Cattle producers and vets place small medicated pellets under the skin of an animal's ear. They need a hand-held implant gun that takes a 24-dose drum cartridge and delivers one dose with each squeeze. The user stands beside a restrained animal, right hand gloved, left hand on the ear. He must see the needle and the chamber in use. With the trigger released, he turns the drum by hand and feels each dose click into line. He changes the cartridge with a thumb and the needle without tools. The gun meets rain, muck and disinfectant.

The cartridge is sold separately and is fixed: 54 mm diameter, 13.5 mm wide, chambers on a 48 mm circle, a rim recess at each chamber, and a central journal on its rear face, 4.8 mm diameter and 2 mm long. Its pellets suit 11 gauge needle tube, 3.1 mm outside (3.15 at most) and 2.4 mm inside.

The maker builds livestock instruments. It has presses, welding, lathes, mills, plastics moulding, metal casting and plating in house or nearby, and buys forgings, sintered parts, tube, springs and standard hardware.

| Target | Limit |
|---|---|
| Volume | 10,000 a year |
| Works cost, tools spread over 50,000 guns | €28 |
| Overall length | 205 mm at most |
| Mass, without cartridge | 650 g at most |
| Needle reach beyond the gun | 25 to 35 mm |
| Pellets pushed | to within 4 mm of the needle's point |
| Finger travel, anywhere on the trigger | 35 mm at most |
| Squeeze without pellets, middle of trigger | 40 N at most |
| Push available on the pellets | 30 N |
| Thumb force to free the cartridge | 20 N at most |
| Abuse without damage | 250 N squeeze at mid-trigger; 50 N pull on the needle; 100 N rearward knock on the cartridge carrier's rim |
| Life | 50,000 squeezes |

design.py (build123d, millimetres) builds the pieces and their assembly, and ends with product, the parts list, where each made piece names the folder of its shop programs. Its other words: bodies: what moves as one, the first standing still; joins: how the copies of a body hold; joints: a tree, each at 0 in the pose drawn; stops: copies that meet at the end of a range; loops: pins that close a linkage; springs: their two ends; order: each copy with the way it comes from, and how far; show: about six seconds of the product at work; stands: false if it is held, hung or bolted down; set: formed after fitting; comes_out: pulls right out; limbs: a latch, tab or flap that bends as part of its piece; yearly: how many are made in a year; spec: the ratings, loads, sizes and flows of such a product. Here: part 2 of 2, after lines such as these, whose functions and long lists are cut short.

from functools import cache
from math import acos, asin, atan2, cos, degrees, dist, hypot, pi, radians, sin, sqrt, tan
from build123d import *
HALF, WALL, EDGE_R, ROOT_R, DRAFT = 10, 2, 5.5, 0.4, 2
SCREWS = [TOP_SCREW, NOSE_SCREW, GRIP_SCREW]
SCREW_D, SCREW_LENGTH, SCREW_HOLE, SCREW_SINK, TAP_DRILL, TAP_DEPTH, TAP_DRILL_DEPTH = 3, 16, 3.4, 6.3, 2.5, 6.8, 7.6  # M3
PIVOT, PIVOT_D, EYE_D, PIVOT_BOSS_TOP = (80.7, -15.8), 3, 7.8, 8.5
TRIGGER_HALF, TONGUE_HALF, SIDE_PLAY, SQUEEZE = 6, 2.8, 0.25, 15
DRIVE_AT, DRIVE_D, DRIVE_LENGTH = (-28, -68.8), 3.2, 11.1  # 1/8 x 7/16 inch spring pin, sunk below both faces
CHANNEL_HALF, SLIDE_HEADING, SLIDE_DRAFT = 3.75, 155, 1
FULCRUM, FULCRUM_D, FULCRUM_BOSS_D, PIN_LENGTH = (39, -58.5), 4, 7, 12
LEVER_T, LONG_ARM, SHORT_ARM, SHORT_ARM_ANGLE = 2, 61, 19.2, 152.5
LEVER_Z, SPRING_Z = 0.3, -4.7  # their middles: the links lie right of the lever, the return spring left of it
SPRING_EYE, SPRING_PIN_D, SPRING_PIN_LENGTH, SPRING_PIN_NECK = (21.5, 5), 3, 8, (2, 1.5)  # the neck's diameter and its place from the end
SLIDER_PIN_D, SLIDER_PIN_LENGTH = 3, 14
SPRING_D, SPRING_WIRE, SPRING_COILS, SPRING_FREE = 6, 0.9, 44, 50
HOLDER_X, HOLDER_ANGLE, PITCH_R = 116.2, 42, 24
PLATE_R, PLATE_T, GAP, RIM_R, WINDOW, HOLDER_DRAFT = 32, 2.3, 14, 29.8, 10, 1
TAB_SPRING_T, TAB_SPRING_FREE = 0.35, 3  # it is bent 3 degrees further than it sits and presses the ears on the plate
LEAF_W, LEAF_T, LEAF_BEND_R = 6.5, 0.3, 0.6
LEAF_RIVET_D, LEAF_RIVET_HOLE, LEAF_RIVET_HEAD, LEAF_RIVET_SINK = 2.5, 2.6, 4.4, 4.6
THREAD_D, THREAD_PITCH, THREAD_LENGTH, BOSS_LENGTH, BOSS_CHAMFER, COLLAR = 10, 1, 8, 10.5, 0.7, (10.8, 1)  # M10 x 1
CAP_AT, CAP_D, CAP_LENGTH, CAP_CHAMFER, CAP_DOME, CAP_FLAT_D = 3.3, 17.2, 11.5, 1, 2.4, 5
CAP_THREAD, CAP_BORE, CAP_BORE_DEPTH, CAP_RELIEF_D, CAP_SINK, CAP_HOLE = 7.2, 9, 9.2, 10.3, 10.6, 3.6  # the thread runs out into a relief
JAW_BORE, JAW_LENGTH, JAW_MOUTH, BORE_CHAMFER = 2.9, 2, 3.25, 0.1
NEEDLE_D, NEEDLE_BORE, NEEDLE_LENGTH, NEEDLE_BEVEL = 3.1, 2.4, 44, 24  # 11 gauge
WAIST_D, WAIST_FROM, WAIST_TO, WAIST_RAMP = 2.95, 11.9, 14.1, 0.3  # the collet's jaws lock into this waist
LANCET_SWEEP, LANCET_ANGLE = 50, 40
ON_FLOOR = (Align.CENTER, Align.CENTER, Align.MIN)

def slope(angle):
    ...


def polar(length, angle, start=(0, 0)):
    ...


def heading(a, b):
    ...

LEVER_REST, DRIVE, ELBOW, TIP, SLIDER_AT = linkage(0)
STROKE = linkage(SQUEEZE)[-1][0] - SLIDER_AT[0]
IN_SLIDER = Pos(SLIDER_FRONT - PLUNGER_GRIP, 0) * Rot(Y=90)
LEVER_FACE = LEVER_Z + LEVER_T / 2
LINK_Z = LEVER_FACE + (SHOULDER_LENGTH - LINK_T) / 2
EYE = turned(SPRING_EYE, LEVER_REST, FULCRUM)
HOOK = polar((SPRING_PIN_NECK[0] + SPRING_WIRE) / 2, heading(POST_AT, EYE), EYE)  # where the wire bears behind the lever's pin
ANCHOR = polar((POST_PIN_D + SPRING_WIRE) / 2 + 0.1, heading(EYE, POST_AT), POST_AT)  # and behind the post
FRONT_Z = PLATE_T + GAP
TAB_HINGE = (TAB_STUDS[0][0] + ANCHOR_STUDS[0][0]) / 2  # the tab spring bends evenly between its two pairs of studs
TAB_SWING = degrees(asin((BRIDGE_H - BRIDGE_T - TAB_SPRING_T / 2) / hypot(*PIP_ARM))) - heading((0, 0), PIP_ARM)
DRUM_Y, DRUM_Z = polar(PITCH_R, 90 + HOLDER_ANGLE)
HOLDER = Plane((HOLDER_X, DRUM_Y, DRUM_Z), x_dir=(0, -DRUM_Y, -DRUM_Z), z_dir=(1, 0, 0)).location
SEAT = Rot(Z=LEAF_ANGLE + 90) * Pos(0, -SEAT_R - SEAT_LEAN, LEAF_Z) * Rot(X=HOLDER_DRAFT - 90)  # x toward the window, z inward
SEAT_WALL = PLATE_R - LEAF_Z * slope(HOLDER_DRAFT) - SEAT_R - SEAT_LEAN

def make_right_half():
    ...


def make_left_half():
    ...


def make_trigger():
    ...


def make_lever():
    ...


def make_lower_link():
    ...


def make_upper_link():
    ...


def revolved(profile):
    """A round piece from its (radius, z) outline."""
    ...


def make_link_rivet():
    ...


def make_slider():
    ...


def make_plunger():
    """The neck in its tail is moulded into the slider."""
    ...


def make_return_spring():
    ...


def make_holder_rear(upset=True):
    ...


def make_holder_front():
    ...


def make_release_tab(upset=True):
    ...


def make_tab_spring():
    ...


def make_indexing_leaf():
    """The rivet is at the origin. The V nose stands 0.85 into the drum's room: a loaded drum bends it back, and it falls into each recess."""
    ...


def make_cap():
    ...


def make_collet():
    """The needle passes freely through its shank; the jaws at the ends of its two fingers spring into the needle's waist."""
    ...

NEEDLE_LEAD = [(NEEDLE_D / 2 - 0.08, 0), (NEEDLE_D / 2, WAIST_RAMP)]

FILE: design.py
WAIST = [(NEEDLE_D / 2, WAIST_FROM - WAIST_RAMP), (WAIST_D / 2, WAIST_FROM), (WAIST_D / 2, WAIST_TO), (NEEDLE_D / 2, WAIST_TO + WAIST_RAMP)]
NEEDLE_POINT = NEEDLE_LENGTH - 0.1

BEVELS = [(0, NEEDLE_BEVEL), (90 - LANCET_SWEEP, LANCET_ANGLE), (LANCET_SWEEP - 90, LANCET_ANGLE)]  # heading and slope of each grind


def make_needle():
    """A tube along x with a primary bevel and two lancet grinds; a countersink leads the pellets in, and a chamfer opens the collet."""
    with BuildPart() as part:
        with BuildSketch():
            wall = [(NEEDLE_BORE / 2, BORE_CHAMFER), (NEEDLE_BORE / 2 + BORE_CHAMFER, 0), *NEEDLE_LEAD, *WAIST,
                    (NEEDLE_D / 2, NEEDLE_LENGTH), (NEEDLE_BORE / 2, NEEDLE_LENGTH)]
            Polygon(*[(x, r) for r, x in wall], align=None)
        revolve(axis=Axis.X)
        for way, angle in BEVELS:
            split(bisect_by=Plane((NEEDLE_POINT, 0, -NEEDLE_D / 2), z_dir=(*polar(slope(angle), way), 1)), keep=Keep.BOTTOM)
    return part.part


# ---------------------------------------------------------------- bought parts

def make_body_screw():
    """ISO 2010 M3 slotted raised countersunk head."""
    r, head_r, crown = SCREW_D / 2, 2.75, 0.7
    with BuildPart() as part:
        with BuildSketch(Plane.XZ):
            with BuildLine():
                Polyline((0, crown), (0, -SCREW_LENGTH), (r, -SCREW_LENGTH), (r, r - SCREW_SINK / 2), (head_r, head_r - SCREW_SINK / 2), (head_r, 0))
                TangentArc((0, crown), (head_r, 0), tangent=(1, 0))
            make_face()
        revolve(axis=Axis.Z)
        with Locations((0, 0, crown)):
            Box(SCREW_SINK, 0.8, 2.6, mode=Mode.SUBTRACT)
    return part.part


def dowel(diameter, length):
    with BuildPart() as part:
        Cylinder(diameter / 2, length, align=ON_FLOOR)
        chamfer(part.edges().filter_by(GeomType.CIRCLE), diameter / 10)
    return part.part


def make_trigger_pin():
    return dowel(PIVOT_D, PIN_LENGTH)


def make_lever_pin():
    return dowel(FULCRUM_D, PIN_LENGTH)


def grooved_pin(diameter, length):
    """As driven: the ridges beside its three grooves, which run half its length, bite into the hole."""
    with BuildPart() as part:
        add(dowel(diameter, length))
        with BuildSketch():
            with PolarLocations(diameter / 2, 3):
                RegularPolygon(0.3, 4)
        extrude(amount=length / 2, mode=Mode.SUBTRACT)
    return part.part


def make_slider_pin():
    """ISO 8745: it is fast in the left runner, and the link turns on its plain half."""
    return grooved_pin(SLIDER_PIN_D, SLIDER_PIN_LENGTH)


def make_spring_pin():
    """DIN 1469: it is fast in the lever, and the return spring's hook lies in its neck."""
    with BuildPart() as part:
        add(grooved_pin(SPRING_PIN_D, SPRING_PIN_LENGTH))
        with Locations((0, 0, SPRING_PIN_LENGTH - SPRING_PIN_NECK[1])):
            Cylinder(SPRING_PIN_D, SPRING_WIRE + 0.3, mode=Mode.SUBTRACT)
            Cylinder(SPRING_PIN_NECK[0] / 2, SPRING_WIRE + 0.3)
    return part.part


def make_drive_pin():
    """ASME B18.8.2 slotted spring pin, as driven."""
    with BuildPart() as part:
        add(dowel(DRIVE_D, DRIVE_LENGTH))
        Hole(0.3 * DRIVE_D)
        Box(DRIVE_D, 0.2, 4 * TRIGGER_HALF, align=(Align.MIN, Align.CENTER, Align.CENTER), mode=Mode.SUBTRACT)
    return part.part

def make_leaf_rivet():
    """Countersunk semi-tubular rivet as set: its end is rolled over the leaf."""
    r, sink, roll = LEAF_RIVET_D / 2, LEAF_RIVET_SINK / 2, LEAF_RIVET_HEAD / 2
    return revolved([(0, -SEAT_WALL), (sink, -SEAT_WALL), (r, sink - r - SEAT_WALL), (r, LEAF_T), (roll, LEAF_T), (roll - 0.1, LEAF_T + 0.3),
                     (roll - 0.5, LEAF_T + 0.55), (r, LEAF_T + 0.55), (r - 0.4, LEAF_T), (r - 0.4, -0.8), (0, -1.2)])

GUN = Pos(Z=PLATE_R - DRUM_Z)
CHUCK = GUN * HOLDER * Pos(PITCH_R, 0, FRONT_Z + PLATE_T)


def at(point, z=0, angle=0):
    """A place in the gun's plane of motion."""
    return GUN * Pos(*point, z) * Rot(Z=angle)


def xyz(place):
    return list(place.position)


if __name__ == "__main__":
    rivet, screw = make_link_rivet(), make_body_screw()
    assembly = Compound(children=[
        GUN * make_right_half(),  # Right half-1
        GUN * make_left_half(),  # Left half-1
        *[at(point, -HALF) * Rot(X=180) * screw for point in SCREWS],  # Body screw
        at(PIVOT, -PIN_LENGTH / 2) * make_trigger_pin(),  # Trigger pin-1
        at(FULCRUM, -PIN_LENGTH / 2) * make_lever_pin(),  # Lever pin-1
        at(PIVOT) * make_trigger(),  # Trigger-1
        at(DRIVE, -DRIVE_LENGTH / 2) * make_drive_pin(),  # Drive pin-1
        at(FULCRUM, LEVER_FACE - LEVER_T, LEVER_REST) * make_lever(),  # Lever-1
        at(ELBOW, LINK_Z, heading(ELBOW, DRIVE)) * make_lower_link(),  # Lower link-1
        at(TIP, LINK_Z, heading(TIP, SLIDER_AT)) * make_upper_link(),  # Upper link-1
        *[at(point, LEVER_FACE) * rivet for point in (ELBOW, TIP)],  # Link rivet
        at(EYE, SPRING_Z + SPRING_PIN_LENGTH - SPRING_PIN_NECK[1]) * Rot(X=180) * make_spring_pin(),  # Spring pin-1
        at(SLIDER_AT) * make_slider(),  # Slider-1
        at(SLIDER_AT, -SLIDER_PIN_LENGTH / 2) * make_slider_pin(),  # Slider pin-1
        at(SLIDER_AT) * IN_SLIDER * make_plunger(),  # Plunger-1
        at(ANCHOR, SPRING_Z, heading(ANCHOR, HOOK)) * Rot(Y=90) * Rot(Z=90) * make_return_spring(),  # Return spring-1
        GUN * HOLDER * make_holder_rear(),  # Holder rear-1
        GUN * HOLDER * Pos(Z=FRONT_Z) * make_holder_front(),  # Holder front-1
        GUN * HOLDER * make_release_tab(),  # Release tab-1
        GUN * HOLDER * Pos(Z=-TAB_SPRING_T) * make_tab_spring(),  # Tab spring-1
        GUN * HOLDER * SEAT * make_indexing_leaf(),  # Indexing leaf-1
        GUN * HOLDER * SEAT * make_leaf_rivet(),  # Leaf rivet-1
        CHUCK * make_collet(),  # Collet-1
        CHUCK * Pos(Z=CAP_AT) * make_cap(),  # Cap-1
        CHUCK * Rot(Y=-90) * make_needle(),  # Needle-1
    ])


def made(folder, material, finish, **more):
    return {"folder": folder, "material": material, "finish": finish, **more}


CHROME, PLATED, STAINLESS, X_AXIS, Z_AXIS = "chrome", "zinc steel", "stainless steel", [1, 0, 0], [0, 0, 1]
product = {
    "name": "Cattle ear implant gun",
    "yearly": 10000,
    "pieces": {
        "Right half": made("right_half", "zinc", CHROME),
        "Left half": made("left_half", "zinc", CHROME),
        "Trigger": made("trigger", "zinc", CHROME),
        "Lever": made("lever", "structural steel S355", PLATED),
        "Lower link": made("lower_link", "steel DC01", PLATED),
        "Upper link": made("upper_link", "steel DC01", PLATED),
        "Link rivet": made("link_rivet", "cold-heading steel C10C", PLATED, set=True),
        "Slider": made("slider", "acetal (POM)", "white plastic"),
        "Plunger": made("plunger", "stainless spring steel 301", STAINLESS),
        "Return spring": made("return_spring", "spring steel", PLATED),
        "Holder rear": made("holder_rear", "zinc", CHROME, set=True),
        "Holder front": made("holder_front", "zinc", CHROME, threads=[
            {"male": True, "d": THREAD_D, "pitch": THREAD_PITCH, "from": [PITCH_R, 0, PLATE_T + BOSS_LENGTH - THREAD_LENGTH], "to": [PITCH_R, 0, PLATE_T + BOSS_LENGTH]}]),
        "Release tab": made("release_tab", "zinc", CHROME, set=True),
        "Tab spring": made("tab_spring", "stainless spring steel 301", STAINLESS, flexible=True),
        "Indexing leaf": made("indexing_leaf", "phosphor bronze", "bronze", flexible=True),
        "Collet": made("collet", "brass C360", "nickel", flexible=True),
        "Cap": made("cap", "brass C360", CHROME, threads=[
            {"male": False, "d": THREAD_D, "pitch": THREAD_PITCH, "from": [0, 0, 0], "to": [0, 0, CAP_THREAD]}]),
        "Needle": made("needle", "stainless steel 304", STAINLESS),  # hard-drawn needle tube of this grade
        "Body screw": {"bought": "slotted raised countersunk head screw ISO 2010 M3 x 16", "finish": PLATED, "material": "steel", "grams": 0.9, "threads": [
            {"male": True, "d": SCREW_D, "pitch": 0.5, "from": [0, 0, -2], "to": [0, 0, -SCREW_LENGTH]}]},
        "Trigger pin": {"bought": f"ISO2338 {PIVOT_D}x{PIN_LENGTH}", "finish": STAINLESS, "material": STAINLESS},
        "Lever pin": {"bought": f"ISO2338 {FULCRUM_D}x{PIN_LENGTH}", "finish": STAINLESS, "material": STAINLESS},
        "Slider pin": {"bought": "grooved pin ISO 8745 3 x 14", "finish": STAINLESS, "material": STAINLESS, "grams": 0.8},
        "Spring pin": {"bought": "grooved pin with neck DIN 1469 3 x 8", "finish": STAINLESS, "material": STAINLESS, "grams": 0.4},
        "Drive pin": {"bought": "slotted spring pin ASME B18.8.2 1/8 x 7/16 inch", "finish": PLATED, "material": "spring steel", "grams": 0.4},
        "Leaf rivet": {"bought": "countersunk semi-tubular rivet 2.5 x 5", "finish": PLATED, "material": "steel", "grams": 0.2, "set": True},
    },
    "bodies": {
        "frame": ["Right half-1"],
        "trigger": ["Trigger-1", "Drive pin-1"],
        "lower link": ["Lower link-1"],
        "lever": ["Lever-1", "Link rivet-1", "Link rivet-2", "Spring pin-1"],
        "upper link": ["Upper link-1"],
        "plunger": ["Slider-1", "Slider pin-1", "Plunger-1"],
        "cap": ["Cap-1"],
    },
    "joins": [
        ["Drive pin-1", "Trigger-1", "press"],
        ["Link rivet-1", "Lever-1", "stake"],
        ["Link rivet-2", "Lever-1", "stake"],
        ["Spring pin-1", "Lever-1", "press"],
        ["Slider pin-1", "Slider-1", "press"],
        ["Slider-1", "Plunger-1", "overmould"],
        ["Holder rear-1", "Holder front-1", "stake"],
        ["Holder rear-1", "Tab spring-1", "stake"],
        ["Release tab-1", "Tab spring-1", "stake"],
        ["Leaf rivet-1", "Indexing leaf-1", "stake"],
        ["Leaf rivet-1", "Holder rear-1", "stake"],
        ["Collet-1", "Holder front-1", "press"],
        ["Collet-1", "Needle-1", "clamp"],
    ],
    "joints": [
        {"name": "trigger", "type": "hinge", "on": "frame", "moves": "trigger", "at": xyz(at(PIVOT)), "axis": [0, 0, -1], "range": [0, SQUEEZE]},
        {"name": "lower link", "type": "hinge", "on": "trigger", "moves": "lower link", "at": xyz(at(DRIVE)), "axis": Z_AXIS},
        {"name": "lever", "type": "hinge", "on": "frame", "moves": "lever", "at": xyz(at(FULCRUM)), "axis": [0, 0, -1]},
        {"name": "upper link", "type": "hinge", "on": "lever", "moves": "upper link", "at": xyz(at(TIP)), "axis": Z_AXIS},
        {"name": "plunger", "type": "slide", "on": "frame", "moves": "plunger", "at": xyz(at(SLIDER_AT)), "axis": X_AXIS, "range": [0, STROKE]},
        {"name": "cap", "type": "screw", "on": "frame", "moves": "cap", "at": xyz(CHUCK), "axis": [-1, 0, 0], "pitch": THREAD_PITCH,
         "range": [-360 * (BOSS_LENGTH - CAP_AT) / THREAD_PITCH, 0], "comes_out": True},
    ],
    "limbs": [{"name": "tab", "of": "Tab spring-1", "box": [[-10, -PLATE_R, -1], [TAB_HINGE, PLATE_R, 1]], "with": ["Release tab-1"],
               "at": xyz(GUN * HOLDER * Pos(TAB_HINGE, 0, -TAB_SPRING_T / 2)), "axis": list(-Plane(HOLDER).y_dir), "range": [0, TAB_SWING]}],
    "loops": [
        {"between": ["lower link", "lever"], "at": xyz(at(ELBOW)), "axis": Z_AXIS},
        {"between": ["upper link", "plunger"], "at": xyz(at(SLIDER_AT)), "axis": Z_AXIS},
    ],
    "stops": [
        {"joint": "trigger", "at": 0, "between": ["Slider-1", "Right half-1"]},
        {"joint": "trigger", "at": SQUEEZE, "between": ["Slider-1", "Holder rear-1"]},
        {"joint": "cap", "at": 0, "between": ["Cap-1", "Collet-1"]},
        {"joint": "tab", "at": 0, "between": ["Release tab-1", "Holder rear-1"]},
        {"joint": "tab", "at": TAB_SWING, "between": ["Release tab-1", "Holder rear-1"]},
    ],
    "springs": [{"copy": "Return spring-1", "from": ["frame", xyz(at(ANCHOR, SPRING_Z))], "to": ["lever", xyz(at(HOOK, SPRING_Z))]}],
    "order": [
        {"group": "holder", "steps": [
            {"put": ["Holder rear-1"]},
            {"put": ["Indexing leaf-1"], "from": X_AXIS, "travel": 20},
            {"put": ["Leaf rivet-1"], "from": list(-Plane(HOLDER * SEAT).z_dir), "travel": 10},
            {"put": ["Release tab-1"], "from": list(-Plane(HOLDER).x_dir), "travel": 45},
            {"put": ["Tab spring-1"], "from": [-1, 0, 0], "travel": 25},  # staked on a gauge with pins in the axle hole and the plunger's guide
            {"put": ["Holder front-1"], "from": X_AXIS, "travel": 15},  # staked on a mandrel through guide and passage
            {"put": ["Collet-1"], "from": X_AXIS, "travel": 15},
        ]},
        # The slider is moulded round the plunger, not pushed on
        {"group": "ram", "steps": [{"put": ["Plunger-1"]}, {"put": ["Slider-1"], "from": [-1, 0, 0], "travel": 20}]},
        {"group": "works", "steps": [
            {"put": ["Lever-1"]},
            {"put": ["Spring pin-1"], "from": Z_AXIS, "travel": 10},
            {"put": ["Lower link-1", "Upper link-1"], "from": Z_AXIS, "travel": 10},
            {"put": ["Link rivet-1", "Link rivet-2"], "from": Z_AXIS, "travel": 10},
            {"put": ["@ram"], "from": X_AXIS, "travel": 20},
            {"put": ["Slider pin-1"], "from": [0, 0, -1], "travel": 20},
            {"put": ["Trigger-1"], "from": [*polar(-1, SLIDE_HEADING), 0], "travel": 30},
            {"put": ["Drive pin-1"], "from": Z_AXIS, "travel": 15},
            {"put": ["@holder"], "from": X_AXIS, "travel": 30},
        ]},
        {"put": ["@works"]},
        {"put": ["Right half-1"], "path": [[0, 0, 12], [-30, 0, 0]]},
        {"put": ["Trigger pin-1", "Lever pin-1"], "from": [0, 0, -1], "travel": 20},
        {"put": ["Return spring-1"], "from": [0, 0, -1], "travel": 15},
        {"put": ["Left half-1"], "from": [0, 0, -1], "travel": 20},
        {"put": ["Body screw-1", "Body screw-2", "Body screw-3"], "from": [0, 0, -1], "travel": 20},
        {"put": ["Needle-1"], "from": X_AXIS, "travel": 20},
        {"put": ["Cap-1"], "from": X_AXIS, "travel": 45},
    ],
    "show": [
        {"move": {"tab": TAB_SWING}, "seconds": 0.6},
        {"move": {"tab": 0}, "seconds": 0.4},
        {"move": {"trigger": SQUEEZE}, "seconds": 1.5},
        {"move": {"trigger": 0}, "seconds": 1},
        {"move": {"trigger": SQUEEZE}, "seconds": 1.5},
        {"move": {"trigger": 0}, "seconds": 1},
    ],
    "stands": False,
    "spec": {
        "work": [{"drive": "trigger", "by": "hand", "out": "plunger", "travel": 60, "newtons": 30}],
        "loads": [{"joint": "trigger", "newtons": 250}, {"on": "Needle-1", "newtons": 50, "way": X_AXIS},
                  {"on": "Holder front-1", "newtons": 100, "way": [-1, 0, 0], "at": xyz(GUN * HOLDER * Pos(-PLATE_R, 0, FRONT_Z + PLATE_T))}],  # a knock on the rim
        "size": [185, None, None],
        "grams": 550,
    },
}
